We are a small firm that builds inspection robots to order for the owners of substations and plant rooms. Their staff walk the same round daily to read gauges, look for hot joints and sniff for gas. They want a wheeled robot with a pan-tilt-zoom camera and a thermal camera to do it by day, by night and in rain. It drives over concrete yards, flat floors and short ramps, among people.

Each customer adds instruments of their own beside the gas sensor, and these must be raised to read above low equipment. A camera must return to a taught gauge and stay on it without power. Operators need to clean the zoom camera's window remotely and change the battery on site.

The routes are already marked with magnetic tape and RFID tags. The docks charge 48 V batteries through two contacts, 44 mm apart and centred 225 mm above the floor, on an arm that can reach 150 mm in over a bumper.

| Need | Target |
|---|---|
| Volume | 60 a year |
| Size, instruments lowered | at most 1,000 × 600 × 1,050 mm |
| Aisle in which it turns round | 1.2 m |
| Mass | at most 100 kg |
| Speed on the level | at least 1 m/s |
| Ramp, driven straight and parked | 10° |
| Running time | 5 h |
| Protection | IP54 |
| View | all round without unwinding; 25° below to 80° above level |
| Return to a taught aim | within 0.25° |
| Raised load | gas sensor and 2 kg more, by at least 200 mm |
| Force on a hand under a descending part | at most 100 N |
| Stop from full speed | within 0.5 m |
| Parts and making | about €15,000 each |

## Design

## What the round asks

The hardest wheel load is turning on the spot, not the ramp. At 100 kg and a friction of 0.7, with axles 362 mm apart and a 442 mm track, each side needs 0.7 × 981 N × 0.181 m ÷ 0.442 m × 0.15 m = 42 N m. The 10° ramp needs 13 N m. With no suspension, an uneven floor can put all the weight on two diagonal wheels, 490 N each.

## Turning in a 1.2 m aisle

| Option | Result |
|---|---|
| Steered front axle, 35° lock | this body sweeps a circle of about 1.9 m: too wide |
| Four driven wheels, four motors | two more motor-reducer sets, 9.4 kg, and their cost |
| **Skid steering, one motor a side, chain to the other axle** | sweeps 0.98 m; chains and sprockets weigh 3.3 kg |

Each 400 W brushless motor gives 1.27 N m. Through a 40:1 right-angle reducer at 85% that is 43 N m, with 120 N m at peak. The two units stand at opposite corners, which leaves the middle to the battery.

At peak, the chain pulls at most 120 N m ÷ 38.6 mm = 3.1 kN, against about 17.8 kN breaking load. The 6 × 28 coupling key bears 78 MPa at rated torque and 218 MPa at peak; a 6 × 25 sprocket key, when the chain carries it all, 91 and 253 MPa. Normalised C45 yields at about 305 MPa.

## Keeping wheel loads out of thin sheet

Each axle runs in two 6205 bearings, 50 mm apart. A diagonal wheel with 343 N of side force loads the outer one with about 1.7 kN. At peak torque the chain pulls 16 mm beyond the inner one and loads that with about 4.1 kN, against a static rating near 7.8 kN. The housing bolts through the 2 mm side to a 6 mm plate, welded to side, floor and corner. Each reducer stands on a 4 mm bed that leads its torque into upright walls.

## Where cameras and instruments go

Cameras on top of the lift would see further, but head and pods weigh about 11 kg. Their 108 N alone would break the hand limit. The head therefore stands on a fixed pedestal in front, with a light lift behind. At any tilt the pods sweep inside a radius of 256 mm, at least 60 mm clear of the mast and within the robot's width.

A belt reduction would need a brake to hold its aim. A single-start worm with a 3° lead angle holds without one: the efficiency of 0.4 taken below means a friction angle of 4.7°. Holding under vibration is to be tested. Pan and tilt use the same worm, 60-tooth wheel, stepper and belt, which saves cost at this volume. The worm bracket slides to set 0.04 mm of backlash, then is pinned: 0.04 ÷ 30 rad = 0.08°. Absolute encoders sit on the driven shafts, and a slip ring lets the pan turn endlessly.

## A lift that can't press on a hand

A nut block bolted to the ball nut would pass on the servo's 350 N, or 1,000 N at peak. Here it only rests on the nut, held down by two light springs. A hand bears the lift's 57 N and at most 23 N from the springs; a switch then stops the servo.

| Axis | Needs | Has |
|---|---|---|
| Wheels, a side | 42 N m | 43 N m rated, 120 peak; brake 0.5 × 40 = 20 N m |
| Pan | about 2 N m to start and against the seal | 8 N m rated |
| Tilt | 6 kg, taken as 40 mm off balance: 2.4 N m | 12 N m rated |
| Lift | 57 N | 350 N |
| Wiper | 0.8 N × 1.4 × 43 mm = 0.05 N m | 0.15 N m |

At standstill, each stepper gives its wheel 0.55 × 2 × 60 × 0.4 = 26 N m, with the worm's efficiency taken as 0.4. Pan at 60°/s asks for 1,200 rpm, where torque is lower.

## Making sixty a year

| Pieces | Material and process |
|---|---|
| Tub, axle plates, drive beds | S235, laser-cut, bent where needed, welded |
| Hoods, hatch, bridges, pedestal shell, sleeve | 5052, laser-cut and bent |
| Housings; neck, cheeks, pod caps, spine | 6061, turned; milled |
| Head and pod bodies | 6063, extruded, sawn and drilled |
| Rims | A356, sand-cast, then turned |
| Axles; worms | C45; 42CrMo4, turned |
| Spindle and tilt shaft | 303 stainless, turned |
| Sonar holders | tough resin, printed |
| Gaskets | foam, cut from sheet |

The cost aim settles the tub: steel sheet is cheap and easily welded, and the mass limit allows it. It also rules out injection moulds and die-casting tools, though two extrusion dies and a casting pattern remain. Motors, reducers, chains, bearings, ball screw, cameras, scanner and electronic modules are bought; three kinds of circuit board are our own.

## Power, leads and stopping

A 48 V, 20 Ah battery holds 960 Wh, so five hours allow a mean of 192 W. The dock's contacts lie 136 mm inside the rear bumper's tip, within the arm's 150 mm, and are 44 mm apart and 225 mm up, as asked. Two sensors under the floor read the route's tape and tags. Head leads rise through the deck to the slip ring and run on through the hollow tilt shaft. The lift's moving leads run in a drag chain, walled off from the screw.

A scanner watches 0.8 m ahead. From 1.18 m/s, 90 ms of delay takes 0.11 m. Braking at 20 N m a side gives 267 N, or 2.7 m/s² at 100 kg, and takes 0.26 m. Brakes of 0.75 N m would give 30 N m, near the estimated 35 N m a side at which the robot would pitch over. These are 0.5 N m ones, and above creeping speed the motors brake no harder. Speed on slopes is held to 0.5 m/s. Safety edges cover the creeping speed of 0.15 m/s, from which the motors brake with 30 N m a side. With 50 ms of delay that takes 10 mm on the level, within the edges' 12 mm, but 12.4 mm down a 10° ramp at 100 kg: the creeping speed must be lowered there before release.

## Building it and changing the battery

The tub is welded and coated, then takes its axle units, chains and drives. The tray with its modules, the hoods and the battery follow, and lastly the mast, pedestal, head and pods. The pan and tilt drives are wired on the bench. For a battery change, the head turns forward; hatch, plug and a two-screw clamp come off, and the battery lifts out with the hoods in place. A pod's rear cap opens onto its plug and circlip.

## Check against the brief

| Target | Verdict |
|---|---|
| 60 a year | no process needs costly moulds; the hours for five robots a month are still to be worked out |
| Size | met: 890 × 518 × about 915 mm at the worst tilt, of 1,000 × 600 × 1,050 mm |
| 1.2 m aisle | met: 0.98 m; on floors with more grip than 0.7, turning draws on the motors' peak torque |
| 100 kg | estimated at 80 to 92 kg; to be weighed |
| 1 m/s | met: 1.18 m/s at rated motor speed |
| 10° ramp | met: 13 N m needed; 43 driving, 20 braking |
| 5 h | to be tested |
| IP54 | to be tested |
| View | travel met: endless pan, −30° to +90°; missed behind, where the mast hides about 25° of each camera's level view, so the robot has to turn: does that suit the buyer's rounds? |
| 0.25° | 0.08° of backlash; to be tested |
| Night work, clean zoom window | a 6 W lamp and a wiper are fitted; to be tested on gauges in the dark and, as there is no washer, on dried dirt |
| Raised load | met: sensor and 2 kg, 250 mm; a plain top would have to be drilled for each order, so the mast's has four M4 holes for customers' instruments, 64 × 80 mm apart and 6 mm deep, which screws close until then; a lead for the instruments isn't in the model yet and has to be added |
| 100 N | 80 N calculated under the lift, to be tested; missed under the tilting pods, whose drive can press with 26 N m ÷ 0.06 m, about 430 N, where their rear caps come down over the pedestal's wings: the tilt stepper's current must be cut. There, 100 N on a hand takes 6 N m; the pods' imbalance may bring 2.4 of it, which leaves the drive 3.6 N m, about a seventh of its full current. Whether that still lifts the 2.4 N m against the seals has to be tried, and the force tested |
| 0.5 m stop | 0.37 m calculated; to be tested |
| Cost | not costed: parts and hours have to be priced before release; served by the steel tub, two drive motors, shared worm drives and bent sheet |

Trade-offs I accept:

- A cautious tally of the pieces comes nearer 92 kg, which would leave little room for additions.
- Each reducer unit needs shimming.
- Large sheets don't fit the tumbler, so their edges are broken by hand.

The model that follows still has the full tilt current and, on ramps, the full creeping speed, and it lacks the instruments' lead. That holds up its release, and so does the buyer's answer on the view behind the mast. The reducer's offset is open too: it may shift about 0.4 mm off its axle at peak torque, and jaw couplings of this size usually allow about 0.2 mm. Bracket and bed must be stiffened, unless the coupling's maker allows 0.4 mm at 75 rpm.

design.py (build123d, millimetres) builds the pieces and their assembly, and ends with product, the parts list, where each made piece names the folder of its shop programs. Its other words: bodies: what moves as one, the first standing still; joins: how the copies of a body hold; joints: a tree, each at 0 in the pose drawn; stops: copies that meet at the end of a range; couples: gears, screws, belts and cables; rolls: how it runs on the floor; springs: their two ends; cables: drawn only; order: each copy with the way it comes from, and how far; show: about six seconds of the product at work; along: threaded on before the wire is fixed; yearly: how many are made in a year; spec: the ratings, loads, sizes and flows of such a product; drives: what moves each axis; tools: tool points with their payload. Part 1 of 6:

FILE: design.py
"""Wheeled inspection robot: skid-steer chassis, pan-tilt head with two camera pods, sensor lift. x points forward, y to the left."""

import math
from contextlib import contextmanager
from functools import cache

from build123d import *


# ---- Pose
PAN, TILT, TILT_RANGE = -81, 63, (-30, 90)

# ---- Threads and fasteners (ISO 261, ISO 273)
PITCH = {2: 0.4, 3: 0.5, 4: 0.7, 5: 0.8, 6: 1, 8: 1.25, 10: 1.5}
CLEAR = {2: 2.4, 3: 3.4, 4: 4.5, 5: 5.5, 6: 6.6, 8: 9}
CAP_HEAD = {2: (3.8, 2, 1.5), 3: (5.5, 3, 2.5), 4: (7, 4, 3), 5: (8.5, 5, 4), 6: (10, 6, 5), 8: (13, 8, 6)}  # diameter, height, key
BUTTON_HEAD = {3: (5.7, 1.65, 2), 4: (7.6, 2.2, 2.5), 5: (9.5, 2.75, 3), 6: (10.5, 3.3, 4), 8: (14, 4.4, 5)}
SINK = 2.24  # ISO 10642 head, in thread diameters
LEAD_IN, WASHER = 0.5, (8.4, 16, 1.6)  # ISO 7089 M8
SMALL_GRIP, LARGE_GRIP = (0.005, 0.01), (0.01, 0.02)  # interference of a bearing on its shaft (k5) and in its aluminium housing (M7 to N7)
BEARINGS = {"6205": (25, 52, 15), "6005": (25, 47, 12), "7007": (35, 62, 14), "608": (8, 22, 7), "6001": (12, 28, 8), "6000": (10, 26, 8)}
CLINCH = {3: (4.2, 6.3, 1.5), 4: (5.4, 7.9, 2), 5: (6.4, 8.7, 2), 6: (8.7, 11, 4)}  # self-clinching nuts: shank, body, height
KEYS = {5: (5, 3, 2.3), 6: (6, 3.5, 2.8), 8: (7, 4, 3.3)}  # DIN 6885 by width: height, depth in the shaft, depth in the hub
SLIP_FIT = 0.02  # off a shaft, where a keyed hub slides on by hand
SEAL_GRIP = 0.2  # a lip seal's rubber case is this much over its bore
CORD, CORD_GROOVE, CORD_LAND = 1.5, (2, 1.15), 1.4  # sealing cord, squeezed 23% in a groove that it fills to 77%

# ---- Running gear; stations along an axle count outward from the tub's side
TYRE_R, TYRE_Z, TREAD_BLOCKS, TREAD_DEPTH = 150, (-51, 21), 56, 3
CHAIN_PITCH, CHAIN_LINKS, SPROCKET_TEETH = 12.7, 76, 19  # ISO 606 08B-1
CHAIN_ROLLER, CHAIN_HEIGHT, SPROCKET_T, SPROCKET_HUB, SPROCKET_L = 8.51, 11.8, 7.2, 50, 28
SPROCKET_R = CHAIN_PITCH / 2 / math.sin(math.pi / SPROCKET_TEETH)
AXLE_X = (CHAIN_LINKS - SPROCKET_TEETH) * CHAIN_PITCH / 4
HOUSING_D, HOUSING_Z, HOUSING_FLANGE, HOUSING_PCD, HOUSING_LIP = 62, (-28, 56), (100, 8), 82, 46
INNER_BEARING_Z, OUTER_BEARING_Z, AXLE_SEAL_Z = -24, 26, 48
BORE_GROOVE, SHAFT_GROOVE = (55, 2.15), (23.9, 1.3)  # DIN 472 52 x 2, DIN 471 25 x 1.2
AXLE_D, AXLE_END_D, AXLE_COLLAR, SPACER_D = 25, 20, 35, 32
AXLE_Z, AXLE_STEP, IDLER_END = (-88, 79.5), -29, -58  # an idler axle ends at its sprocket
HUB_Z, HUB_L, HUB_FLANGE, HUB_PILOT = 58, 22, (104, 10), 40
HUB_KEY, SPROCKET_KEY, COUPLING_KEY = (8, 18, 69), (6, 25, -43), (6, 28, -73)  # width, length, station
CHAIN_Z = AXLE_STEP - SPROCKET_T / 2
COUPLING_D, COUPLING_HUB, COUPLING_L, COUPLING_GAP = 55, 40, 30, 18  # jaw coupling, size 24
COUPLING_FLANGE, JAWS, JAW_R, SPIDER_T = 7, 4, 16, 14
END_WASHER, END_THREAD = (32, 3), (8, 16)
RIM_Z = HUB_Z + HUB_FLANGE[1]
RIM_LIP_R, RIM_SEAT_R, RIM_INSIDE_R, RIM_BACK, RIM_FACE, RIM_LIP = 116, 110, 104, -46, 16, (14, 19)
RIM_FLANGE_R, RIM_FLANGE_T, RIM_BARREL = 114, 4, (105.5, 107)  # behind the tyre
SPOKES, SPOKE_BACK, SPOKE_WIDTH, SPOKE_SLOT, WINDOW_R = 5, 7, (48, 58), (58, 92, 15), (48, 103)
LUG_PCD, LUG_POCKET, LUG_SEAT, RIM_BOSS_R = 88, 18, 7, 54
CAP_D, CAP_SEAT, CAP_TOP, CAP_FLOOR = 56, 50, 23, 9
REDUCER_Z, REDUCER_D, REDUCER_L, REDUCER_CUBE, REDUCER_PCD, REDUCER_PILOT = -142, 80, 118, 66, 70, 60
REDUCER_RATIO, REDUCER_NECK, DRIVE_MOTOR, DRIVE_MOTOR_PCD = 40, 62, (60, 140), 70
BRACKET_T, BRACKET_W, BRACKET_FOOT, BRACKET_TOP, BRACKET_PLAY = 5, 110, 54, 42, 0.4
BRACKET_CORNER, BRACKET_SHIM = 31, (20, 36, 1)  # the shims are chosen in steps of 0.1 until the reducer lies level with its axle
BED_X, BED_Y, BED_T, BED_RIB, BED_SCALLOP, BED_WINDOW = (122, 240), 4, 4, (19, 30), 83, (44, 44, 10)  # the rib's height at its ends and beside the bed
TENSIONER_D, TENSIONER_L, TENSIONER_TRAVEL = 30, 20, 38  # it takes up 8 mm of worn chain
TENSIONER_SLIDE, TENSIONER_PITCH, TENSIONER_PIN = (122, 28, 6), 28, (18, 10)
TENSIONER_Z = TYRE_R + SPROCKET_R + CHAIN_HEIGHT / 2 + TENSIONER_D / 2

# ---- Tub and bumpers
TUB_FRONT, TUB_REAR, TUB_Y, TUB_FLOOR, TUB_TOP = 298, -292, 168, 95, 362
TUB_CORNER_X, TUB_NOSE_Y, SIDE_T, FLOOR_T, TUB_FLANGE, TUB_LIP = 254, 116, 2, 2, 28, 22
AXLE_PLATE_T, AXLE_PLATE_MARGIN, AXLE_PLATE_R, AXLE_PLATE_SNIPE = 6, 48, 20, 4  # the margin counts from the axle; the snipe clears the floor's bend
AXLE_PLATE_KNEE, AXLE_PLATE_TAPER = 30, 20  # from this far beyond the axle, its top falls by this angle toward the tub's corner
AXLE_PLATE_X = {-1: TUB_REAR + FLOOR_T, 1: TUB_CORNER_X - SIDE_T}  # where it ends: on the tub's back, and at the bend of the corner facet
DOOR_Y, DOOR_Z, DOOR_R, DOOR_T = 98, (180, 272), 36, 2
DOOR_SCREWS = [(0, 189), (-78, 250), (78, 250)]
HAND_HOLE, DOOR_GASKET_T, DOOR_SPACER = (130, 56, 12), 3, (8, 2)
SHELF_T, SHELF_DROP, SHELF_FLANGE_Y, BUMPER_Y, RAIL_R = 4, 56, 113, 248, 11
EDGE_Z, EDGE_BACK, EDGE_RAIL, EDGE_LEAD = -8, 22, (10, 12), (6, -10)  # the safety edge's middle and back, the bar behind it, its lead's hole and height
GUSSET, SHELF_BOLT_SPREAD, SHELF_BOLT_DROP = (92, 6, 8), 13, 22  # a gusset's reach, tip and heel; it has a bolt on each side
DOUBLER_T, DOUBLER_DROP, DOUBLER_FLANGE, DOUBLER_TAB = 2, (8, 38), (14, 24), 40  # the flange's depth at its ends and in the middle
GLAND_HOLE, GLAND_DROP, GLAND_ROOM = 12.2, 28, 22
SCANNER, SCANNER_HEAD, SCANNER_DROP, SCANNER_EAR, SCANNER_SCREW_Y = (50, 50, 40), (44, 20), 9, 3, 30  # under the front shelf
FRONT_BUMPER = dict(z=176, root=116, waist=(50, 186), heel=62, corner=94, nose=138, wall=TUB_NOSE_Y - FLOOR_T, glands=(-50, 50))  # from the tub's end
REAR_BUMPER = dict(z=155, root=160, waist=(50, 180), heel=66, corner=118, nose=142, wall=TUB_Y - SIDE_T - AXLE_PLATE_T, glands=(-50,))
BATTERY, BATTERY_X, BATTERY_PLAY = (170, 176, 220), -22, 0.5  # it stands on end under the hatch
BATTERY_PLUG, BATTERY_PLUG_AT, BATTERY_CLAMP, PAD, PAD_T, PAD_AT = (28, 40, 28), (40, 50), (40, 3), (40, 40, 6), 4, (55, 55)
CRADLE_T, CRADLE_HALF, CRADLE_FLANGE, CRADLE_WINDOW, CROSS_WALL_H = 2, 113, 24, (84, 130, 12), 40
CRADLE_END, CRADLE_NECK, CRADLE_SLOPE = 30, (22, 10), 38  # its height at the tub's ends, and its dip under each axle
TRAY, TRAY_Z, TRAY_SCREW_X, TRAY_GAP = (296, 294, 4), 281, {-1: 80, 1: 55}, 2  # its screws lie between the modules, by side
MODULES = {  # length, width, height, then the place on the tray and the turn there
    "Motor driver": (96, 30, 66, [(-88, -130, 0), (30, -130, 0)]), "Computer": (110, 46, 92, [(122, -78, 90)]),
    "Converter 24V": (64, 32, 40, [(-129, -45, 90)]), "Converter 12V": (64, 32, 40, [(-129, 42, 90)]),
    "Contactor": (36, 50, 52, [(-112, 120, 0)]), "Safety relay": (70, 23, 60, [(100, 133, 0)]), "Fuse holder": (18, 50, 26, [(20, 120, 0)]),
    "Branch fuses": (30, 22, 26, [(-24, 132, 0)])}
MODULE_LUG, CABLE_BUSH = 5, (10, 14, 18, 1.5)  # bush: bore, hole, flange, lip
CLIP_W, CLIP_WALL, CLIP_FOOT = 8, 1.5, 2  # cable clips
CONTROL_BOARD, CONTROL_BOARD_AT, AXIS_BOARD, BOARD_T, BOARD_EDGE, BOARD_POST = (130, 80), (106, 54), (76, 72), 1.6, 4.5, 8
CONTROL_PLUGS = {"supply": (-47, 31), "computer": (-32, 31), "battery": (-18, 31), "head": (0, 31), "hood": (21, 31), "relay": (42, 31),
                 "buttons": (-49, -31), "can": (-36, -31), "mast": (-24, -31), "low limit": (-12, -31), "high limit": (0, -31),
                 "right sonar": (12, -31), "left sonar": (24, -31), "right pilot": (35, -31), "left pilot": (44, -31)}
AXIS_PLUGS = {name: (x, side * AXIS_BOARD[1] / 2) for side, row in (  # they open outward, at the board's edges
    (-1, {"motor": -23, "thermal pod": -12.5, "zoom pod": -3.5, "in": 11.5, "rear limit": 25.5}), (1, {"encoder": -23, "out": 0, "front limit": 25.5})) for name, x in row.items()}
JUNCTION_BOARD, HOOD_JUNCTION_X, PLUG_H, SIDE_PLUG_H = (64, 40), 196, 7, 3
JUNCTION_PLUGS = {**{f"sonar {k + 1}": (12 * k - 18, 13) for k in range(4)}, "sonar 5": (22, 0), "trunk": (0, 0), "link": (-22, 0),
                  **{name: (10 * k - 15, -13) for k, name in enumerate(("right pilot", "upper lamp", "lower lamp", "left pilot"))}}
ISOLATOR_AT, DOCK_AT, VENT_AT, DOCK_SCREW_Y = (-90, 300), (0, 225), (90, 300), 50  # on the tub's back
REAR_SONARS = [(-125, 250), (125, 250)]
TRACK_SENSOR, TRACK_SENSOR_X, TRACK_SCREW_Y, TRACK_EAR, TRACK_LEAD = (24, 180, 24), 119, 100, 5, (0, 20)  # under the floor, before and behind the battery

# ---- Lid
LID_Z, DECK_Z, HATCH_Z, LID_Y, LID_T, BRIDGE_T = 362, 446, 406, 180, 2, 3
SLOPE, REAR_SLOPE = 50, 55
LID_FRONT, LID_NOSE_Y, LID_CORNER_X, LID_REAR = 325, 124, 257, -322
HOOD_X, HATCH_X, REAR_HOOD_X, GUTTER = 96, (-131, 82), -135, 28
FASTENER_Z, HANDLE_X, HANDLE_PITCH, KNOB_X = 382, (160, -230), 100, (-97, 53)
FRONT_LID_SCREWS, REAR_LID_SCREWS = [(120, 432), (158, 432), (222, 409)], [(-261, 410), (-194, 410), (-155, 410), (-192, 432)]
FRONT_PILOT, REAR_PILOT, PILOT_D = (193, 429), (-227, 429), 10.2
BUTTONS_X, BUTTONS_Y, PANEL_HOLE = (-97, -47, 3), -82, 22.3  # IEC 60947-5-1, 22 mm
SONAR_Z, SONAR_Y, SONAR_HOLE, SONAR_D, SONAR_DEPTH, SONAR_BORE = 405, 67, 36, 19, 19, 26
SONAR_BAR_SCREWS, POCKET_SCREWS, POCKET_T = [(s * 60, v) for s in (-1, 1) for v in (-37, 36)], [(-10, 26), (10, 26)], 9
LAMP, LAMP_V = (70, 22), (32, -35)
STOP_Z, EARTH_Z, LEDGE_DROP = 404, 428, 3.5
HATCH_LOOP_X, HATCH_LOOP_PITCH = (-100, 60), 32  # service loop of the buttons' lead, over the battery
GASKET, LEDGE_GASKET, END_SEAL = (183, 18, 4), (10, 5), (6, 1.5)  # foam; the end seals' thickness and squeeze

# ---- Pedestal; heights count from the deck, those of the pan's bearings and spindle from the pedestal's top
PAN_X, PEDESTAL, PEDESTAL_T, FOOT_T, TOP_T, PEDESTAL_FLANGE = 180, (154, 150, 146), 3, 5, 8, 18
FOOT_BOLTS = [(x, y) for x in (-55, 32) for y in (-48, 48)]
TOP_SCREWS = [(x, y) for x in (-54, 54) for y in (-64, 64)]
WING, WING_Z, WING_SWEEP, WING_T = (154, 67, 42), 84, 14, 2
WING_BACK = -71  # its back stands 6 forward, off the pedestal's bend
PEDESTAL_SONAR_Y, WING_SONAR_Y = 62, 37
PEDESTAL_CABLES, PEDESTAL_JUNCTION_X = ((-28, 0), 30), 14
NECK, NECK_FOOT, NECK_R, NECK_PCD, NECK_SCREWS = (90, 44), (132, 4), 6, 100, (20, 19)
PAN_BEARING_Z, PAN_LIP, PAN_SEAL = (0, 22), 54, (40, 52, 7)
SPINDLE_FLANGE, SPINDLE_TOP, SPINDLE_END, SPINDLE_BORE, SPINDLE_PCD = (62, 7), 58, -55, 14, 51
SLIP_RING, SKIRT = (22, 40, 30, 2), (96, 16, 4)
SKIRT_BORE, SKIRT_PILOT = 16, (20, 3)

# ---- Worm drive, the same for pan and tilt: z along the driven shaft from the face that carries it
MODULE, WHEEL_TEETH, WORM_D, BACKLASH = 1, 60, 18, 0.04  # the mesh as it is set, 0.08 degrees
WORM_Y, WORM_Z, WORM_L = -(MODULE * WHEEL_TEETH + WORM_D) / 2, 17, 22
WORM_LEAD = math.pi * MODULE
WHEEL_W, WHEEL_HUB, WHEEL_NOSE, WHEEL_L, WHEEL_KEY, SHAFT_D = 10, 40, 31, 28, (8, 20, 14), 25
HUB_BORE, WHEEL_CROWN = SHAFT_D + 0.04, 0.5  # the wheel slides on by hand; its teeth rise round the worm toward both faces
WORM_JOURNAL, WORM_SHOULDER, WORM_SPAN, WORM_END, WORM_FLAT = 8, 11, (-21, 22.5), 54, 0.5
WORM_BLOCK_X, WORM_BLOCK_GAP, WORM_BLOCK_Y, WORM_BLOCK_H, WORM_SLAB = 30, 21, (-57, -25), 35, (-68, 5)
WORM_BOLTS, WORM_LIP, WORM_SHIM = [(-12.5, -62.5), (12.5, -62.5)], 16, 0.5  # the shim is chosen in steps of 0.05 so that no end float is left
WORM_PINS, WORM_PIN, WORM_PIN_HOLE = [(-23.5, -62.5), (23.5, -62.5)], (4, 10, 0.8), 5.5  # spring pins: diameter, length, wall
PLATE_SCREWS, MOTOR_PLATE_T = [(-52, 5), (-52, 30), (-30, 30)], 4
STEPPER, STEPPER_HOLES, STEPPER_PILOT, STEPPER_SHAFT = (56.4, 41), 47.14, 38.1, (6.35, 21)  # NEMA 23
BELT_PITCH, BELT_TEETH, BELT_W, PULLEY_TEETH, BELT_CENTRES, PULLEY_X = 2, 87, 10, (40, 20), 56.64, 35
STEPPER_Y = -44
STEPPER_Z = WORM_Z + math.sqrt(BELT_CENTRES ** 2 - (STEPPER_Y - WORM_Y) ** 2)
ENCODER_RING, READER_SCREWS, READER_POST = (46, 8), [(-14, 40), (14, 40)], 25

# ---- Head, about the tilt axis: x forward, y along the axis
TILT_Z, HEAD_R, HEAD_HALF, HEAD_BASE, HEAD_DROP = 752, 81, 78, 67, 98
HEAD_WALL, HEAD_FLOOR, CHEEK_T, CHEEK_LAND, PORT_R = 5, 10, 8, 21, 6.5
CHEEK_SCREWS = [(-73.5, 0), (0, 73.5), (73.5, 0), (59, -89), (-59, -89)]
HEAD_FRONT_SCREWS, DRYER_AT = [(-20, -71), (20, -71)], (-45, 62)
TILT_SEAL, TILT_LIP, TILT_HALF, TILT_COLLAR, TILT_BORE, TILT_SLOT = (35, 47, 7), 41, 106, 30, 12, (-14, 40, 10)
TILT_SHIM = 0.5  # three are chosen in steps of 0.05: one takes up the float between the bearings, one that under each pod's circlip
TRIP_RING, TRIP_FLAG, TRIP_SCREW_Y, TRIP_FLAT, TRIP_GAP = (44, 8), (66, 18), 4, (13.5, 10), 3.5
LIMIT_SWITCH, LIMIT_HOLES, LIMIT_SPOT, LIMIT_SEAT = (26, 14, 10), [(-8, -3.5), (-8, 3.5)], 6, 8
TILT_LIMITS, TILT_LIMIT_R, FLAG_LEAD = (210, 330), 54, 11  # the flag at the ends of the range; its edge is sensed 11 degrees ahead
TILT_STOPS = [(-32, 0), (32, 0)]  # screw heads that the flag meets 5.5 degrees past each end
BOARD_BRACKET, BOARD_BRACKET_Y, BOARD_BRACKET_SCREWS, AXIS_BOARD_Z = (72, 113, 2), (57, 72), [(-25, 67), (25, 67)], 75
GUARD_T, GUARD_Y, GUARD_HALF, GUARD_Z, GUARD_FOOT = 3, 36, 62, (38, 81), (22, 40, 56)  # the shelf over the tilt's gears; a foot's sides and top
GUARD_SCREWS, GUARD_LEG, GUARD_PADDLE, GUARD_BUSHES = [(-31, 49), (31, 49)], (39.5, 49.5), (38, 60, 4, -26), [(-52, 52), (-52, 70.5)]
HEAD_PLUG, HEAD_PLUG_AT = (24, 30, 10), (-26, -38)
POD_HUB, POD_HUB_PILOT, POD_HUB_STEP, POD_HUB_SCREWS, POD_KEY = (56, 11), (34, 9), (18.5, 3.6), [(x, z) for x in (-21.5, 21.5) for z in (-6, 6)], (8, 18, 88)

# ---- Camera pods, about the tilt axis: x along the line of sight
POD_Y, POD_HALF, POD_R, POD_CROWN_Z, POD_BOTTOM, POD_BOTTOM_Y, POD_KNEE = 142, 95, 51, 8, -47, 36, -12
POD_WALL, POD_PAD_Y, POD_PORTS, POD_PORT_R, POD_FILLET = 3, 44, [(-27, -39), (27, -39), (-31, 39), (31, 39)], 5.5, 3
POD_CAP_T, POD_CAP_STEPS, POD_CAP_POCKET, REAR_CAP_POCKET = 22, [(0, 0.6), (7, 1.3), (14, 2)], (70, 15), (74, 19)
WINDOW_D, WINDOW_T, APERTURE, THERMAL_WINDOW = 66, 3, 58, 44
SLED, SLED_FOOT, SLED_Z, CAMERA_SCREWS = (34, 78, 8), (10, -43), -17, (38, 74)
SLED_SCREWS = [(y, z) for y in (-13, 13) for z in (-29, -38.5)]
SHIELD_R, SHIELD_T, SHIELD_ARC, SHIELD_X, SHIELD_SCREWS = 54, 1.5, 156, (-117, 119, 150), (-60, -30, 30, 60)
POD_SIDE_SCREWS, POD_PLUG, POD_PLUG_X = [(18, -2), (34, -2)], (24, 16, 10), -72
LAMP_BUSH, WIPER_RING = (2.6, 7, 10, 1), (3, 1, 4.7, 1.2)  # O-ring: bore, cord, then its recess
WIPER_AT, WIPER_PARK, WIPER_SWEEP, WIPER_MOTOR, WIPER_SCREWS = (-31, -25), 84, 62, (16, 38), 5.5
WIPER_HUB, WIPER_GAP, WIPER_SHAFT, WIPER_BOLTS = (14, 8), 1, 3, [(0, -4.5), (0, 4.5)]
LEAF_T, LEAF_W, LEAF_BEND_X, LEAF_BEND, LEAF_FREE = 0.4, 5, 10, 5, 5  # bent 5 degrees further than it sits, it presses the blade on with 0.8 N
BLADE_X, BLADE_LIP, BLADE_BACK, BLADE_TONGUE = (20, 66), (0.6, 2.2), (4, 4.6), (4.8, 1.6)

# ---- Lift, about the middle of its column on the base plate
MAST_X, BASE, BASE_X = -205, (128, 220, 6), 6
BASE_SCREWS = [(x, y) for x in (-38, 48) for y in (-90, 90)]
COLUMN, COLUMN_T, SPINE_T, STROKE = (92, 108, 378), 2.5, 10, 250
COLUMN_SCREWS_Z, FOOT_SCREW, COLUMN_PLUG_X = (60, 200, 350), (12, 24), -37
FOOT_BLOCK, FOOT_BLOCK_SCREWS, SPINE_SCREWS_Y = (-27, 34), [(-20, 8), (-20, 40), (24, 24)], (-40, 0, 40)
FOOT_POCKET, FOOT_POCKET_AT, SPINE_POCKET, SPINE_POCKET_AT = (28, 40, 7, 26), (2, 20), (175, 44, 7, 7), (-11, 238)  # length, width, corner, depth
SCREW_Y, SCREW_SHOULDER, SCREW_THREAD, SCREW_LEAD, NUT_Z, NUT_PCD = -25, 30, 335, 5, 55, 38  # ball screw 16 x 5
RAIL_Y, RAIL_Z, RAIL_L, RAIL_PITCH, CARRIAGE_Z, CARRIAGE_H, CARRIAGE_HOLES = 24, 38, 330, 60, 87, 28, 26  # rail 15
RAIL_H, RAIL_SINK = 15, 5.3
NUT_BLOCK, SLIDE_BAR, TOP_BLOCK, NUT_FLANGE = (48, 44, 14), (12, 40), (20, 10), 10
NUT_SPRING, NUT_SCREW = (0.6, 7, 8, 25, 15), (5, 25, 4, 8)  # spring: wire, outside, coils, free, fitted; shoulder screw: shoulder, its length, thread, its length
TRAP_SWITCH, TRAP_SWITCH_X, TRAP_SWITCH_GAP, NUT_REBATE = (4, 27), -19.5, 0.5, (8, 16)
CABLE_GUARD_T, CABLE_GUARD_Y, CABLE_GUARD_Z, CABLE_GUARD_SCREWS_Y = 3, (-44, 14), (10, 250), (-37, -13)
DRAG_CHAIN, DRAG_CHAIN_R, DRAG_CHAIN_Y, DRAG_CHAIN_Z, CHAIN_END, CHAIN_END_HOLES = (12, 10), 18, 2, (227, 122), (12, 18), (5, 13)
RISER_Y, RISER_CLIPS_Z, BAR_LEAD_Y, BAR_CLIPS_Z, LIMIT_LEAD_Y, SPINE_CLIPS_Z, FOOT_CLIP_X = -38, (90, 210), 30, (230, 335), -47, (130, 280), 20
LIFT_MOTOR, LIFT_MOTOR_PCD, LIFT_BRACKET, LIFT_STOP_LEAD_X = (40, 112), 46, (44, 33, 53, 41, 4), -12
LIFT_GROOVE, SCREW_GROOVE = (29.4, 1.3), (9.6, 1.1)  # DIN 472 28 x 1.2, DIN 471 10 x 1
NUT_ROOM, SCREW_SPACER, MAST_BUSH, MAST_BUSH_L = 32, (17, 4), (8, 11, 15, 1.5), 18  # the bush stands 7 above the base plate
FIXED_LIP, FREE_LIP, NUT_BORE, MOUNT_NOTCH = 24, 22, 28.1, (16, 12)
LIFT_STOP, LIFT_TRIP, LIFT_COUPLING, LIFT_COUPLING_Z = (8, 4), 4, (20, 26), -34
LIFT_SLITS, LIFT_RELIEF = (4, 2, 0.6, 17), (11, 8)  # the coupling's slits: count, pitch, width, depth; the wider bore under them
LIFT_CABLE_AT, RADIO_CABLE_AT, RADIO, RADIO_AT = (-36, -40), (24, 88), (62, 44, 34), (38, 86)
SLEEVE_Z = (60, 380)  # it laps the column by 68 at full stroke, and its hem stays 26 from all that stands still under it
SLEEVE_GAP, SLEEVE_T, SLEEVE_LAP, SLEEVE_SCREWS, TOP_CAP_T = 2, (3, 2), (4, 28), [(18, 193), (18, 353)], 6
SENSOR_X, SENSOR_Z, MOUNT_H, SENSOR_SCREWS_Y = (-97, -52), 200, 29, (-45, 45)
INSTRUMENT_SCREWS = [(x, y) for x in (-32, 32) for y in (-40, 40)]  # in the top cap
SIDE_COVER, SIDE_COVER_X, SIDE_COVER_SCREWS, SIDE_COVER_GRIP = (64, 60, 17), 13, [(24, -22), (24, 22)], 7
SIDE_COVER_Z, FRONT_BAR, FRONT_COVER, PLUG_AT = 98, (104, 22, 16, 6, 277), (74, 104, 14, 6, 214), (10, 318)
FRONT_COVER_LEDGE, BREATHER, BREATHER_X = (12, 4), (15, 12), -12  # the ledge's height and how far it stands out

UP, DOWN = (Align.CENTER, Align.CENTER, Align.MIN), (Align.CENTER, Align.CENTER, Align.MAX)
X, Y, Z = Vector(1, 0, 0), Vector(0, 1, 0), Vector(0, 0, 1)
SIDES = (-1, 1)


# ======== Features ========
def sin(degrees):
    return math.sin(math.radians(degrees))


def cos(degrees):
    return math.cos(math.radians(degrees))


def tan(degrees):
    return math.tan(math.radians(degrees))


def grip(bearing):
    return SMALL_GRIP if bearing[0] <= 12 else LARGE_GRIP


def journal_r(bearing):
    return (bearing[0] + grip(bearing)[0]) / 2


def seat_d(bearing):
    return bearing[1] - grip(bearing)[1]


def at(point, z=Z, x=None):
    """A place with its z axis, and its x axis where that matters."""
    return Location(Plane(point, x_dir=x, z_dir=z))


def flat(points, z=0):
    return [Pos(x, y, z) for x, y in points]


def circle_of(count, pcd, z=0, start=0):
    return flat([(pcd / 2 * cos(start + 360 * k / count), pcd / 2 * sin(start + 360 * k / count)) for k in range(count)], z)


def deeper(places, depth):
    return [p * Pos(0, 0, -depth) for p in places]


def flipped(places):
    return [p * Rot(180, 0, 0) for p in places]


def block(xs, ys, zs, mode=Mode.ADD):
    with Locations((sum(xs) / 2, sum(ys) / 2, sum(zs) / 2)):
        Box(abs(xs[1] - xs[0]), abs(ys[1] - ys[0]), abs(zs[1] - zs[0]), mode=mode)


def boss(d, z0, z1, places=(Location(),), mode=Mode.ADD):
    with Locations(*deeper(places, -z0)):
        Cylinder(d / 2, z1 - z0, align=UP, mode=mode)


def drill(places, d, depth):
    boss(d, -depth, 0, places, Mode.SUBTRACT)


def tap(places, size, depth):
    """A blind thread; its core hole runs two and a half pitches deeper."""
    drill(places, size, depth)
    drill(places, size - PITCH[size], depth + 2.5 * PITCH[size])


def countersink(places, size, depth):
    drill(places, CLEAR[size], depth)
    with Locations(*places):
        Cone(0, SINK * size / 2, SINK * size / 2, align=DOWN, mode=Mode.SUBTRACT)


def counterbore(places, size, sunk, depth):
    drill(places, CLEAR[size], depth)
    drill(places, math.ceil(CAP_HEAD[size][0] + 0.5), sunk)


def lead_in(places, d):
    """Chamfers the mouth of a bore."""
    with Locations(*places):
        Cone(d / 2, d / 2 + LEAD_IN, LEAD_IN, align=DOWN, mode=Mode.SUBTRACT)


def cut_out(places, width, height, radius, depth):
    with BuildSketch(*[Plane(p) for p in places]) as window:
        RectangleRounded(width, height, radius)
    extrude(window.sketch, amount=-depth, mode=Mode.SUBTRACT)


def slot(place, length, width, depth):
    with BuildSketch(Plane(place)) as opening:
        SlotOverall(length, width)
    extrude(opening.sketch, amount=-depth, mode=Mode.SUBTRACT)


def keyseat(d, key):
    """Keyway in a shaft along z, on its +x side."""
    width, length, station = key
    slot(at((d / 2, 0, station), X, Z), length, width, KEYS[width][1])


def keyway(d, width, zs):
    """Keyway in a hub about z, on its +x side."""
    block((0, d / 2 + KEYS[width][2]), (-width / 2, width / 2), zs, Mode.SUBTRACT)


def chamfered(profile):
    """The corners (r, z) of a turned section; one given as (r, z, c) is chamfered by c."""
    corners = []
    for before, corner, after in zip(profile[-1:] + profile[:-1], profile, profile[1:] + profile[:1]):
        here = Vector(corner[:2])
        corners += [tuple(here + (Vector(p[:2]) - here).normalized() * corner[2])[:2] for p in (before, after)] if len(corner) > 2 else [corner]
    return corners


def turn(profile, mode=Mode.ADD):
    with BuildSketch(Plane.XZ) as section:
        with BuildLine():
            Polyline(*chamfered(profile), close=True)
        make_face()
    revolve(section.sketch, axis=Axis.Z, mode=mode)


def ring_profile(bore, outside, length, edge=0.3):
    return [(bore / 2, 0, edge), (outside / 2, 0, edge), (outside / 2, length, edge), (bore / 2, length, edge)]


def seal_line(section, offset=0):
    """The line of a sealing cord round the hollow of a section, inboard of its screws."""
    return Face(section.face().inner_wires()[0]).outer_wire().offset_2d(CORD_LAND + offset)


def cord_groove(section):
    """It is sunk from z = 0 upward."""
    width, depth = CORD_GROOVE
    return Solid.extrude(Face(seal_line(section, width / 2), [seal_line(section, -width / 2)]), Z * depth)


def normal_of(wall):
    return sum((a.cross(b) for a, b in zip(wall, wall[1:] + wall[:1])), Vector()).normalized()


def shared_edge(first, second):
    """Which edges of two walls lie on one line and overlap, and whether they run the same way."""
    for i, (a, b) in enumerate(zip(first, first[1:] + first[:1])):
        way = (b - a).normalized()
        for k, (c, d) in enumerate(zip(second, second[1:] + second[:1])):
            low, high = sorted(((c - a).dot(way), (d - a).dot(way)))
            if max((p - a).cross(way).length for p in (c, d)) < 1e-4 and min(high, (b - a).length) - max(low, 0) > 1:
                return i, k, (d - c).dot(way) > 0


def fold(t, outward, *walls):
    """Sheet of thickness t, bent at a radius of t. Each wall is given by its corners on the outer face, which in the first wall looks outward.
    A wall is bent from the first earlier one that it meets; where it meets another, a seam is left."""
    walls = [[Vector(p) for p in wall] for wall in walls]
    if normal_of(walls[0]).dot(Vector(outward)) < 0:
        walls[0].reverse()
    setback, bends = [[0] * len(wall) for wall in walls], []
    for j in range(1, len(walls)):
        met = [i for i in range(j) if shared_edge(walls[i], walls[j])]
        if shared_edge(walls[met[0]], walls[j])[2]:
            walls[j].reverse()
        for i in met:
            edge, other, _ = shared_edge(walls[i], walls[j])
            n, m = normal_of(walls[i]), normal_of(walls[j])
            convex = n.cross(m).dot(walls[i][(edge + 1) % len(walls[i])] - walls[i][edge]) > 0
            radius = t * (1 + convex) if i == met[0] else t * convex + 0.2
            setback[i][edge] = setback[j][other] = radius * tan(n.get_angle(m) / 2)
            if i == met[0]:
                bends.append((i, edge, j, other, convex))
    flats = []
    for wall, backs in zip(walls, setback):
        n, ways = normal_of(wall), [(b - a).normalized() for a, b in zip(wall, wall[1:] + wall[:1])]
        flats.append([p + (ways[k - 1] * backs[k] - ways[k] * backs[k - 1]) / ways[k].cross(ways[k - 1]).dot(n) for k, p in enumerate(wall)])
        extrude(Face(Wire.make_polygon(flats[-1])), amount=t, dir=-n)
    for i, edge, j, other, convex in bends:
        n, m = normal_of(walls[i]), normal_of(walls[j])
        start, way = flats[i][edge], (flats[i][(edge + 1) % len(flats[i])] - flats[i][edge]).normalized()
        ends = sorted((p - start).dot(way) for p in (start, flats[i][(edge + 1) % len(flats[i])], flats[j][other], flats[j][(other + 1) % len(flats[j])]))
        a, b = start + way * ends[1], start + way * ends[2]
        revolve(Face(Wire.make_polygon([a, b, b - n * t, a - n * t])), Axis(a - n * 2 * t if convex else a + n * t, n.cross(m)), n.get_angle(m))


def across_x(x, ys, zs):
    return [(x, ys[0], zs[0]), (x, ys[1], zs[0]), (x, ys[1], zs[1]), (x, ys[0], zs[1])]


def across_y(y, xs, zs):
    return [(xs[0], y, zs[0]), (xs[1], y, zs[0]), (xs[1], y, zs[1]), (xs[0], y, zs[1])]


def across_z(z, xs, ys):
    return [(xs[0], ys[0], z), (xs[1], ys[0], z), (xs[1], ys[1], z), (xs[0], ys[1], z)]


def both(half):
    return -half, half


def mirrored(half):
    """A closed outline from its half on +y."""
    return [(p[0], -p[1], *p[2:]) for p in half[::-1]] + list(half)


def plate(outline, t, radius=0):
    with BuildSketch() as shape:
        with BuildLine():
            Polyline(*outline, close=True)
        make_face()
        if radius:
            fillet(shape.vertices(), radius)
    extrude(shape.sketch, amount=t, dir=Z)


def rectangle(xs, ys):
    return [p[:2] for p in across_z(0, xs, ys)]


def board_holes(size):
    return [(x, y) for x in both(size[0] / 2 - BOARD_EDGE) for y in both(size[1] / 2 - BOARD_EDGE)]


# ======== Tub, bumpers and lid ========
CORNER = Vector(LID_Y - LID_NOSE_Y, LID_FRONT - LID_CORNER_X, 0).normalized()  # the way that the hood's corner facet looks, in plan
CORNER_REACH = CORNER.dot(Vector(LID_FRONT, LID_NOSE_Y, 0))
FLANGE_DEPTH = LID_T + BRIDGE_T
FLANGE_Z = LID_Z + (LID_Y - TUB_Y - FLANGE_DEPTH / sin(SLOPE)) * tan(SLOPE)
FLOOR_Z = TUB_FLOOR + FLOOR_T
BED_Z = FLOOR_Z + BED_T
BRACKET_Z = BED_Z + BRACKET_SHIM[2]
CRADLE_X, CRADLE_Y = (TUB_FRONT + TUB_REAR) / 2, BATTERY[1] / 2 + BATTERY_PLAY
CROSS_WALL_X = {s: BATTERY_X + s * (BATTERY[0] / 2 + BATTERY_PLAY + CRADLE_T) for s in SIDES}  # their outer faces
BATTERY_Z = FLOOR_Z + PAD_T
BATTERY_TOP = BATTERY_Z + BATTERY[2]
GUSSET_Y = CRADLE_Y + CRADLE_T / 2


def slope_y(z, depth=0):
    return LID_Y - (z - LID_Z) / tan(SLOPE) - depth / sin(SLOPE)


def slope_wall(side, corners, depth=0):
    return [(x, side * slope_y(z, depth), z) for x, z in corners]


def on_slope(points, sides=SIDES, depth=0):
    """Places (x, z) on the lid's sloping sides."""
    return deeper([at((x, s * slope_y(z), z), (0, s * sin(SLOPE), cos(SLOPE)), X) for s in sides for x, z in points], depth)


def nose(z):
    """The front hood's front and side corner at a height."""
    inset = (z - LID_Z) / tan(SLOPE)
    x, y, reach = LID_FRONT - inset, LID_Y - inset, CORNER_REACH - inset
    return Vector(x, (reach - CORNER.X * x) / CORNER.Y, z), Vector((reach - CORNER.Y * y) / CORNER.X, y, z)


def facet(point, way):
    return at(point, way * sin(SLOPE) + Z * cos(SLOPE), Z.cross(way))


def to_side(point, side):
    return Vector(point.X, side * point.Y, point.Z)


FRONT_FACET = facet((nose(SONAR_Z)[0].X, 0, SONAR_Z), X)
CORNER_FACETS = [facet(to_side(sum(nose(SONAR_Z), Vector()) / 2, s), to_side(CORNER, s)) for s in SIDES]
LEVEL = Pos(0, 0, -LID_T) * Rot(90 - SLOPE, 0, 0)  # from a facet to the level axis of a sensor behind it
STOP_PLACE = at((LID_REAR + (STOP_Z - LID_Z) / tan(REAR_SLOPE), 0, STOP_Z), (-sin(REAR_SLOPE), 0, cos(REAR_SLOPE)), Y)
HANDLE_FEET = [[(x + s * HANDLE_PITCH / 2, FASTENER_Z) for s in SIDES] for x in HANDLE_X]
KNOBS = [(x, FASTENER_Z) for x in KNOB_X]
AXLES = {(end, side): at((end * AXLE_X, side * TUB_Y, TYRE_R), Y * side, Z * end) for end in SIDES for side in SIDES}  # the keyways lie along x
DRIVEN = [(1, 1), (-1, -1)]  # the gear motors stand at opposite corners
HOUSING_BOLTS = circle_of(4, HOUSING_PCD, start=45)
DRIVE_FRAMES = [at((end * AXLE_X, side * (TUB_Y + REDUCER_Z), TYRE_R), Y * side, Z) for end, side in DRIVEN]
BRACKET_BOLT_Y, BRACKET_BOLT_Z = BRACKET_W / 2 - 13, (25, BRACKET_FOOT - 10)
BRACKET_BOLTS = [at((BRACKET_Z - TYRE_R, y, z), -X) for y in both(BRACKET_BOLT_Y) for z in BRACKET_BOLT_Z]
BRACKET_SHIMS = [at((BRACKET_Z - TYRE_R, y, sum(BRACKET_BOLT_Z) / 2), -X, Y) for y in both(BRACKET_BOLT_Y)]
FLOOR_BOLTS = deeper(BRACKET_BOLTS, TUB_FLOOR - BRACKET_Z)
TRACK_PLACES = [at((s * TRACK_SENSOR_X, 0, TUB_FLOOR), -Z, X * s) for s in SIDES]
TRACK_SCREWS = [(0, y) for y in both(TRACK_SCREW_Y)]
BUMPERS = [(Pos(TUB_FRONT, 0, FRONT_BUMPER["z"]), FRONT_BUMPER), (Pos(TUB_REAR, 0, REAR_BUMPER["z"]) * Rot(0, 0, 180), REAR_BUMPER)]
SHELF_BOLTS = [at((0, y + s * SHELF_BOLT_SPREAD, -SHELF_BOLT_DROP), X) for y in both(GUSSET_Y) for s in SIDES]
SCANNER_SCREWS = [at((0, y, -SHELF_BOLT_DROP), X) for y in both(SCANNER_SCREW_Y)]
HAND_HOLE_Z = sum(DOOR_Z) / 2 + 4
TENSIONER_SCREWS = [(x, 0) for x in both(TENSIONER_PITCH / 2)]
DOOR_PLACES = [at((TUB_FRONT, y, z), X) for y, z in DOOR_SCREWS]
DOCK_SCREWS = [(DOCK_AT[0] + s * DOCK_SCREW_Y, DOCK_AT[1]) for s in SIDES]
PEDESTAL_FRAME, MAST_FRAME = Pos(PAN_X, 0, DECK_Z), Pos(MAST_X, 0, DECK_Z + BASE[2])
BASE_UNDERSIDE = MAST_FRAME * Pos(0, 0, -BASE[2])
EARTH_PLACE = at((REAR_HOOD_X, 0, EARTH_Z), X)


def on_back(*points):
    return [at((TUB_REAR, y, z), -X, Y) for y, z in points]


def within(frame, places):
    return [frame * p for p in places]


def glands(bumper):
    return [at((0, y, -GLAND_DROP), X) for y in bumper["glands"]]


def clip_reach(d):
    """How far the middle of a clipped cable lies beside the clip's screw, and above its foot."""
    return d / 2 + CLIP_WALL + CLIP_W / 2, d / 2 + CLIP_WALL


def clip_place(point, face, along, d):
    """A clip on a face, whose cable passes over that point."""
    return at(point, face, along) * Pos(0, -clip_reach(d)[0])


@cache
def make_tub_floor():
    """Floor, front and back of the tub; the side plates are welded to its edges."""
    inside, nose_y = TUB_Y - SIDE_T, TUB_NOSE_Y - FLOOR_T
    corner_x = TUB_CORNER_X - SIDE_T * tan(math.degrees(math.atan2(TUB_Y - TUB_NOSE_Y, TUB_FRONT - TUB_CORNER_X)) / 2)
    lean = (TUB_FRONT - TUB_CORNER_X) / (TUB_Y - TUB_NOSE_Y)
    with BuildPart() as tub:
        fold(FLOOR_T, -Z, mirrored([(TUB_FRONT, inside - (TUB_FRONT - corner_x) / lean, TUB_FLOOR), (corner_x, inside, TUB_FLOOR), (TUB_REAR, inside, TUB_FLOOR)]),
             across_x(TUB_FRONT, both(nose_y), (TUB_FLOOR, TUB_TOP - FLOOR_T)), across_x(TUB_REAR, both(inside), (TUB_FLOOR, TUB_TOP - FLOOR_T)),
             across_z(TUB_TOP - FLOOR_T, (TUB_FRONT, TUB_FRONT + TUB_LIP), both(nose_y)), across_z(TUB_TOP - FLOOR_T, (TUB_REAR - TUB_LIP, TUB_REAR), both(inside)))
        drill([frame * p for frame, _ in BUMPERS for p in SHELF_BOLTS], CLEAR[8], FLOOR_T)
        drill([frame * p for frame in DRIVE_FRAMES for p in FLOOR_BOLTS], CLEAR[8], FLOOR_T)
        drill(within(BUMPERS[0][0], SCANNER_SCREWS), CLEAR[4], FLOOR_T)
        drill([frame * p for frame in TRACK_PLACES for p in flat(TRACK_SCREWS)], CLINCH[4][0], FLOOR_T)
        drill([frame * Pos(*TRACK_LEAD) for frame in TRACK_PLACES], CABLE_BUSH[1], FLOOR_T)
        drill(on_back(*REAR_SONARS), SONAR_D, FLOOR_T)
        cut_out([at((TUB_FRONT, 0, HAND_HOLE_Z), X, Y)], *HAND_HOLE, FLOOR_T)
        drill(DOOR_PLACES + on_back(*DOCK_SCREWS), CLINCH[4][0], FLOOR_T)
        drill(on_back(ISOLATOR_AT), PANEL_HOLE, FLOOR_T)
        drill(on_back(DOCK_AT, VENT_AT) + [frame * p for frame, bumper in BUMPERS for p in glands(bumper)], GLAND_HOLE, FLOOR_T)
    return tub.part


@cache
def make_left_side():
    """Side plate with the tub's corner facet, and a sloping flange that carries the bridges and the hatch."""
    top, lip_z = FLANGE_Z + TUB_FLANGE * sin(SLOPE), TUB_TOP - SIDE_T
    heel, toe = Vector(TUB_CORNER_X, TUB_Y, lip_z), Vector(TUB_FRONT, TUB_NOSE_Y, lip_z)
    root = heel + (toe - heel) / 4
    relief = root + (heel - toe).normalized() * SIDE_T
    upstand = [root - Z * 1.5 * SIDE_T, relief - Z * 1.5 * SIDE_T, relief + Z * END_SEAL[0], heel + Z * END_SEAL[0]]  # backs the nose seal where no lip fits
    lip = [root, toe, toe + Vector(TUB_LIP - 2, 3), toe + Vector(TUB_LIP - 2, 8), root + CORNER * 9]  # carries the nose seal
    with BuildPart() as side:
        fold(SIDE_T, Y, across_y(TUB_Y, (TUB_REAR, TUB_CORNER_X), (TUB_FLOOR, FLANGE_Z)),
             slope_wall(1, rectangle((TUB_REAR, TUB_CORNER_X - 18), (FLANGE_Z, top)), FLANGE_DEPTH),
             [(TUB_CORNER_X, TUB_Y, TUB_FLOOR), (TUB_FRONT, TUB_NOSE_Y, TUB_FLOOR), toe, root, *upstand], lip)
        drill([AXLES[end, 1] for end in SIDES], HOUSING_D + 0.4, SIDE_T)
        drill([AXLES[end, 1] * p for end in SIDES for p in HOUSING_BOLTS], CLEAR[6], SIDE_T)
        slot(at((0, TUB_Y, TENSIONER_Z - TENSIONER_TRAVEL / 2), Y, Z), TENSIONER_PITCH + TENSIONER_TRAVEL + CLEAR[6], CLEAR[6], SIDE_T)
        drill(on_slope(HANDLE_FEET[0] + HANDLE_FEET[1] + KNOBS, [1], FLANGE_DEPTH), CLINCH[6][0], SIDE_T)
    return side.part


@cache
def make_right_side():
    with BuildPart() as side:
        add(make_left_side())
        mirror(about=Plane.XZ, mode=Mode.REPLACE)
    return side.part


def axle_plate(end):
    """It lies on the side plate, stands on the floor and runs on to the tub's corner, and is welded all round: the wheel's moment goes into the corner, not into the thin side.
    x runs from the axle to that corner, y upward. It fits either side."""
    reach, foot, margin = abs(AXLE_PLATE_X[end]) - AXLE_X, FLOOR_Z - TYRE_R, AXLE_PLATE_MARGIN
    with BuildPart() as doubler:
        with BuildSketch() as outline:
            Polygon((-margin, foot), (reach - AXLE_PLATE_SNIPE, foot), (reach, foot + AXLE_PLATE_SNIPE), (reach, margin - (reach - AXLE_PLATE_KNEE) * tan(AXLE_PLATE_TAPER)),
                    (AXLE_PLATE_KNEE, margin), (-margin, margin), align=None)
            fillet(outline.vertices().group_by(Axis.Y)[-1], AXLE_PLATE_R)
        extrude(amount=AXLE_PLATE_T)
        drill([Pos(0, 0, AXLE_PLATE_T)], HOUSING_D + 0.4, AXLE_PLATE_T)
        drill(deeper(HOUSING_BOLTS, -AXLE_PLATE_T), 6, AXLE_PLATE_T)
    return doubler.part


@cache
def make_axle_plate():
    return axle_plate(1)


@cache
def make_rear_axle_plate():
    return axle_plate(-1)


def drive_bed(near, far):
    """It spans from a cradle wall to its own rib, and the rib from a cross wall to the tub's end: the gear motor's torque goes into upright walls, not into the floor."""
    low, high = [FLOOR_Z + h for h in BED_RIB]
    rib = [(near, FLOOR_Z), (far, FLOOR_Z), (far, low), (BED_X[1], high), (BED_X[0], high), (near, low)]
    with BuildPart() as bed:
        fold(BED_T, -Z, across_z(FLOOR_Z, BED_X, (BED_Y, CRADLE_Y)), [(x, BED_Y, z) for x, z in rib])
        drill(deeper(within(DRIVE_FRAMES[0], FLOOR_BOLTS), FLOOR_T), CLEAR[8], BED_T)
        drill([at((AXLE_X, BED_Y, TYRE_R), -Y)], BED_SCALLOP, BED_T)  # the reducer passes here, between the bolts, where the rib bears no moment
        cut_out([Pos(AXLE_X, (BED_Y + CRADLE_Y) / 2, BED_Z)], *BED_WINDOW, BED_T)
    return bed.part

@cache
def make_drive_bed():
    return drive_bed(CROSS_WALL_X[1], TUB_FRONT - FLOOR_T)


@cache
def make_rear_drive_bed():
    return drive_bed(-CROSS_WALL_X[-1], -TUB_REAR - FLOOR_T)


CRADLE_NUT_Y = CRADLE_FLANGE - 7
TRAY_SCREWS = [(CRADLE_X + x, s * (CRADLE_Y + CRADLE_NUT_Y)) for s in SIDES for x in both(TRAY_SCREW_X[s])]
CLAMP_SCREWS = [(BATTERY_X, y) for y in both(CRADLE_Y + CRADLE_NUT_Y)]


@cache
def make_cradle_wall():
    """Inner wall from one end of the tub to the other: it stiffens the floor, takes a drive bed's edge, guards the battery from the chain and carries the tray. It fits either side."""
    end, height, (neck, dip) = TUB_FRONT - CRADLE_X - FLOOR_T - DOUBLER_T, TRAY_Z - FLOOR_Z, CRADLE_NECK
    half = [(end, 0), (end, CRADLE_END), (AXLE_X + neck + CRADLE_SLOPE, CRADLE_END), (AXLE_X + neck, dip), (AXLE_X - neck, dip),
            (AXLE_X - neck - CRADLE_SLOPE, CRADLE_END), (CRADLE_HALF, 2 * CRADLE_END), (CRADLE_HALF, height)]
    with BuildPart() as wall:
        fold(CRADLE_T, -Y, [(x, 0, z) for z, x in mirrored([p[::-1] for p in half])], across_z(height, both(CRADLE_HALF - 8), (0, CRADLE_FLANGE)))
        drill(flat([(x - CRADLE_X, CRADLE_NUT_Y) for x, _ in TRAY_SCREWS], height), CLINCH[4][0], CRADLE_T)
        drill(flat([(x, CRADLE_NUT_Y) for x in both(BATTERY_X - CRADLE_X)], height), CLINCH[5][0], CRADLE_T)
        cut_out([at((x, 0, height / 2 + 10), -Y, X) for x in both(CRADLE_WINDOW[0] / 2 + 10)], *CRADLE_WINDOW, CRADLE_T)  # air for the battery
    return wall.part


@cache
def make_cross_wall():
    """It stops the battery's foot and carries the inner end of a drive bed's rib; its corners are cut for the cradle walls' welds."""
    with BuildPart() as wall:
        plate(mirrored([(0, CRADLE_Y - 5), (5, CRADLE_Y), (CROSS_WALL_H, CRADLE_Y)]), CRADLE_T)
    return wall.part


def module_screws(name):
    return [(s * (MODULES[name][0] / 2 + MODULE_LUG), 0) for s in SIDES]


def module_places(name):
    return [Pos(x, y) * Rot(0, 0, angle) for x, y, angle in MODULES[name][3]]


CONTROL_PLACE = Pos(*CONTROL_BOARD_AT) * Rot(0, 0, 90)


@cache
def make_tray():
    """A frame round the battery, which lifts out through it."""
    length, width, t = TRAY
    with BuildPart() as tray:
        plate(rectangle(both(length / 2), both(width / 2)), t, 10)
        cut_out([Pos(BATTERY_X, 0, t)], BATTERY[0] + 2 * TRAY_GAP, BATTERY[1] + 2 * TRAY_GAP, 6, t)
        cut_out([CONTROL_PLACE * Pos(0, 0, t)], CONTROL_BOARD[0] - 36, CONTROL_BOARD[1] - 32, 10, t)
        countersink(flat(TRAY_SCREWS, t), 4, t)
        drill(flat(CLAMP_SCREWS, t), CLEAR[5], t)
        drill([frame * p for name in MODULES for frame in module_places(name) for p in flat(module_screws(name), t)], 3, t)
        drill(within(CONTROL_PLACE, flat(board_holes(CONTROL_BOARD), t)), 3, t)
    return tray.part


@cache
def make_battery_clamp():
    """A hat across the battery, which it holds down on two foam pads; both its screws lie under the hatch."""
    width, t = BATTERY_CLAMP
    xs, leg, foot, top = (BATTERY_X - width / 2, BATTERY_X + width / 2), CRADLE_Y + BATTERY_PLAY + t, TRAY_Z + TRAY[2] + t, BATTERY_TOP + PAD_T + t
    with BuildPart() as clamp:
        fold(t, Z, across_z(top, xs, both(leg)), *[across_y(s * leg, xs, (foot, top)) for s in SIDES], *[across_z(foot, xs, (s * leg, s * (CRADLE_Y + CRADLE_FLANGE + 1))) for s in SIDES])
        drill(flat(CLAMP_SCREWS, foot), CLEAR[5], t)
    return clamp.part


@cache
def make_battery_pad():
    with BuildPart() as pad:
        plate(rectangle(both(PAD[0] / 2), both(PAD[1] / 2)), PAD[2], 3)
    return pad.part


def door_plate(t, inset, hole):
    with BuildPart() as door:
        with BuildSketch() as outline:
            with Locations((0, sum(DOOR_Z) / 2)):
                Rectangle(2 * (DOOR_Y - inset), DOOR_Z[1] - DOOR_Z[0] - 2 * inset)
            fillet(outline.vertices().group_by(Axis.Y)[-1], DOOR_R - inset)
            fillet(outline.vertices().group_by(Axis.Y)[0], 3)
        extrude(amount=t)
        drill(flat(DOOR_SCREWS, t), hole, t)
    return door.part


@cache
def make_door():
    return door_plate(DOOR_T, 0, CLEAR[4])


@cache
def make_door_gasket():
    """Foam; the door squeezes it by a third, down to its spacers."""
    blank = door_plate(DOOR_GASKET_T, 1, DOOR_SPACER[0] + 0.5)
    with BuildPart() as gasket:
        add(blank)
        cut_out([Pos(0, HAND_HOLE_Z, DOOR_GASKET_T)], *HAND_HOLE, DOOR_GASKET_T)
    return gasket.part


def bow_radius(bumper):
    rise = bumper["nose"] - bumper["corner"]
    return (BUMPER_Y ** 2 + rise ** 2) / (2 * rise)


def bow_sweep(bumper):
    return 2 * math.degrees(math.asin(BUMPER_Y / bow_radius(bumper)))


def bow_centre(bumper):
    return Pos(bumper["nose"] - bow_radius(bumper), 0)


def rail_radius(bumper):
    return bow_radius(bumper) - EDGE_BACK - EDGE_RAIL[0] / 2


def rail_screws(bumper):
    """About the bow's centre, on the shelf's top."""
    end = bow_sweep(bumper) / 2
    return [Rot(0, 0, s * angle) * Pos(rail_radius(bumper), 0) for s in SIDES for angle in (end / 3, end - 3, end - 1)]


def bumper_shelf(bumper):
    """A shelf that is cut round the tyres, with a bowed front edge and a flange for its four bolts; two gussets are welded under it."""
    half = [(0, bumper["root"]), bumper["waist"], (bumper["heel"], BUMPER_Y), (bumper["nose"] + 1, BUMPER_Y)]
    with BuildPart() as shelf:
        fold(SHELF_T, Z, [(x, y, 0) for x, y in mirrored(half)], across_x(0, both(SHELF_FLANGE_Y), (-SHELF_DROP, 0)))
        boss(2 * (bow_radius(bumper) - EDGE_BACK), -SHELF_DROP - 1, 1, [bow_centre(bumper)], Mode.INTERSECT)
        drill(deeper(SHELF_BOLTS, -SHELF_T), CLEAR[8], SHELF_T)
        drill(deeper(glands(bumper), -SHELF_T), GLAND_ROOM, SHELF_T)
        if bumper is FRONT_BUMPER:
            drill(deeper(SCANNER_SCREWS, -SHELF_T), CLEAR[4], SHELF_T)
        drill(within(bow_centre(bumper), rail_screws(bumper)), CLEAR[3], SHELF_T)
    return shelf.part


@cache
def make_shelf_gusset():
    """Drawn flat: x, y are x, z of the shelf. Its corner is cut for the shelf's bend."""
    reach, tip, heel = GUSSET
    with BuildPart() as gusset:
        plate([(SHELF_T, -SHELF_DROP), (SHELF_T + heel, -SHELF_DROP), (reach, -SHELF_T - tip), (reach, -SHELF_T), (2 * SHELF_T, -SHELF_T), (SHELF_T, -2 * SHELF_T)], SHELF_T)
    return gusset.part


def doubler(bumper):
    """An angle welded inside the tub's end. It backs the shelf's bolts and the gussets' heels, and leads their pull to the tub's corners and the cradle walls."""
    (top, low), (short, deep), half, foot = DOUBLER_DROP, DOUBLER_FLANGE, bumper["wall"], bumper["z"] - FLOOR_Z - FLOOR_T
    tab = [GUSSET_Y + y for y in both(DOUBLER_TAB / 2)]
    web = [(half, top), (half, low), (tab[1], foot), (tab[0], foot), (tab[0] - 10, low)]
    with BuildPart() as angle:
        fold(DOUBLER_T, X, mirrored([(-FLOOR_T, y, -drop) for y, drop in web]), mirrored([(-FLOOR_T - x, y, -top) for x, y in ((0, half), (short, half), (deep, GUSSET_Y))]))
        drill(deeper(SHELF_BOLTS, FLOOR_T), CLEAR[8], DOUBLER_T)
        drill(deeper(glands(bumper), FLOOR_T), GLAND_HOLE, DOUBLER_T)
        if bumper is FRONT_BUMPER:
            drill(deeper(SCANNER_SCREWS, FLOOR_T), CLINCH[4][0], DOUBLER_T)
    return angle.part


@cache
def make_front_doubler():
    return doubler(FRONT_BUMPER)


@cache
def make_rear_doubler():
    return doubler(REAR_BUMPER)


def edge_rail(bumper):
    """A bar under the shelf's edge; the two back the safety edge."""
    width, height = EDGE_RAIL
    with BuildPart() as rail:
        with BuildSketch(Plane.XZ.rotated((0, 0, -bow_sweep(bumper) / 2))):
            with Locations((rail_radius(bumper), -SHELF_T - height / 2)):
                Rectangle(width, height)
        revolve(axis=Axis.Z, revolution_arc=bow_sweep(bumper))
        drill(deeper(rail_screws(bumper), SHELF_T), 3, height)
        drill([at((rail_radius(bumper) + width / 2, 0, EDGE_LEAD[1]), X)], EDGE_LEAD[0] + 0.5, width + 1)
    return rail.part


def safety_edge(bumper):
    """Hollow rubber switching strip; all 32 mm of its depth stand ahead of the shelf and the rail, to which its flat back is bonded. It switches after 5 mm and gives 12 more."""
    radius, sweep = bow_radius(bumper), bow_sweep(bumper)
    with BuildPart() as edge:
        with BuildSketch(Plane.XZ.rotated((0, 0, -sweep / 2))):
            with Locations((radius - 1, EDGE_Z)):
                Circle(RAIL_R)
            with Locations((radius - EDGE_BACK, EDGE_Z)):
                Rectangle(EDGE_BACK - 1, SHELF_T + EDGE_RAIL[1], align=(Align.MIN, Align.CENTER))
        revolve(axis=Axis.Z, revolution_arc=sweep)
        boss(EDGE_LEAD[0], -EDGE_RAIL[0] - 1, 1, [at((radius - EDGE_BACK, 0, EDGE_LEAD[1]), X)])  # the sleeve of its lead
    return edge.part


@cache
def make_front_shelf():
    return bumper_shelf(FRONT_BUMPER)


@cache
def make_rear_shelf():
    return bumper_shelf(REAR_BUMPER)


@cache
def make_front_edge_rail():
    return edge_rail(FRONT_BUMPER)


@cache
def make_rear_edge_rail():
    return edge_rail(REAR_BUMPER)


@cache
def make_front_safety_edge():
    return safety_edge(FRONT_BUMPER)


@cache
def make_rear_safety_edge():
    return safety_edge(REAR_BUMPER)


LEDGE_Z, GUTTER_X = HATCH_Z - LID_T - LEDGE_DROP, (HOOD_X + 1 - GUTTER, REAR_HOOD_X + GUTTER - 8)
BRIDGE_FOOT = FLANGE_Z  # the skirts reach down to the end seals


def bridge_walls(top_xs, skirt, bulkhead_x, gutter_x):
    """A bridge lies under its hood, from one side of the tub to the other. Its bulkhead ends in a ledge under the hatch, which sheds the rain over the skirts."""
    top = DECK_Z - LID_T
    tab = [(gutter_x, BRIDGE_FOOT), (gutter_x, LEDGE_Z), (bulkhead_x, LEDGE_Z)]
    return [across_z(top, top_xs, both(slope_y(top, LID_T))), *[slope_wall(s, [(x, top) for x in top_xs] + skirt + tab, LID_T) for s in SIDES],
            mirrored([(bulkhead_x, slope_y(top, LID_T), top), (bulkhead_x, slope_y(LEDGE_Z, LID_T), LEDGE_Z)]),
            across_z(LEDGE_Z, (bulkhead_x, gutter_x), both(slope_y(LEDGE_Z, LID_T) - BRIDGE_T))]


HOOD_JUNCTION = at((HOOD_JUNCTION_X, 0, DECK_Z - FLANGE_DEPTH), -Z, Y)


def pedestal_cable_hole(depth, t):
    drill([PEDESTAL_FRAME * Pos(*PEDESTAL_CABLES[0], -depth)], PEDESTAL_CABLES[1], t)
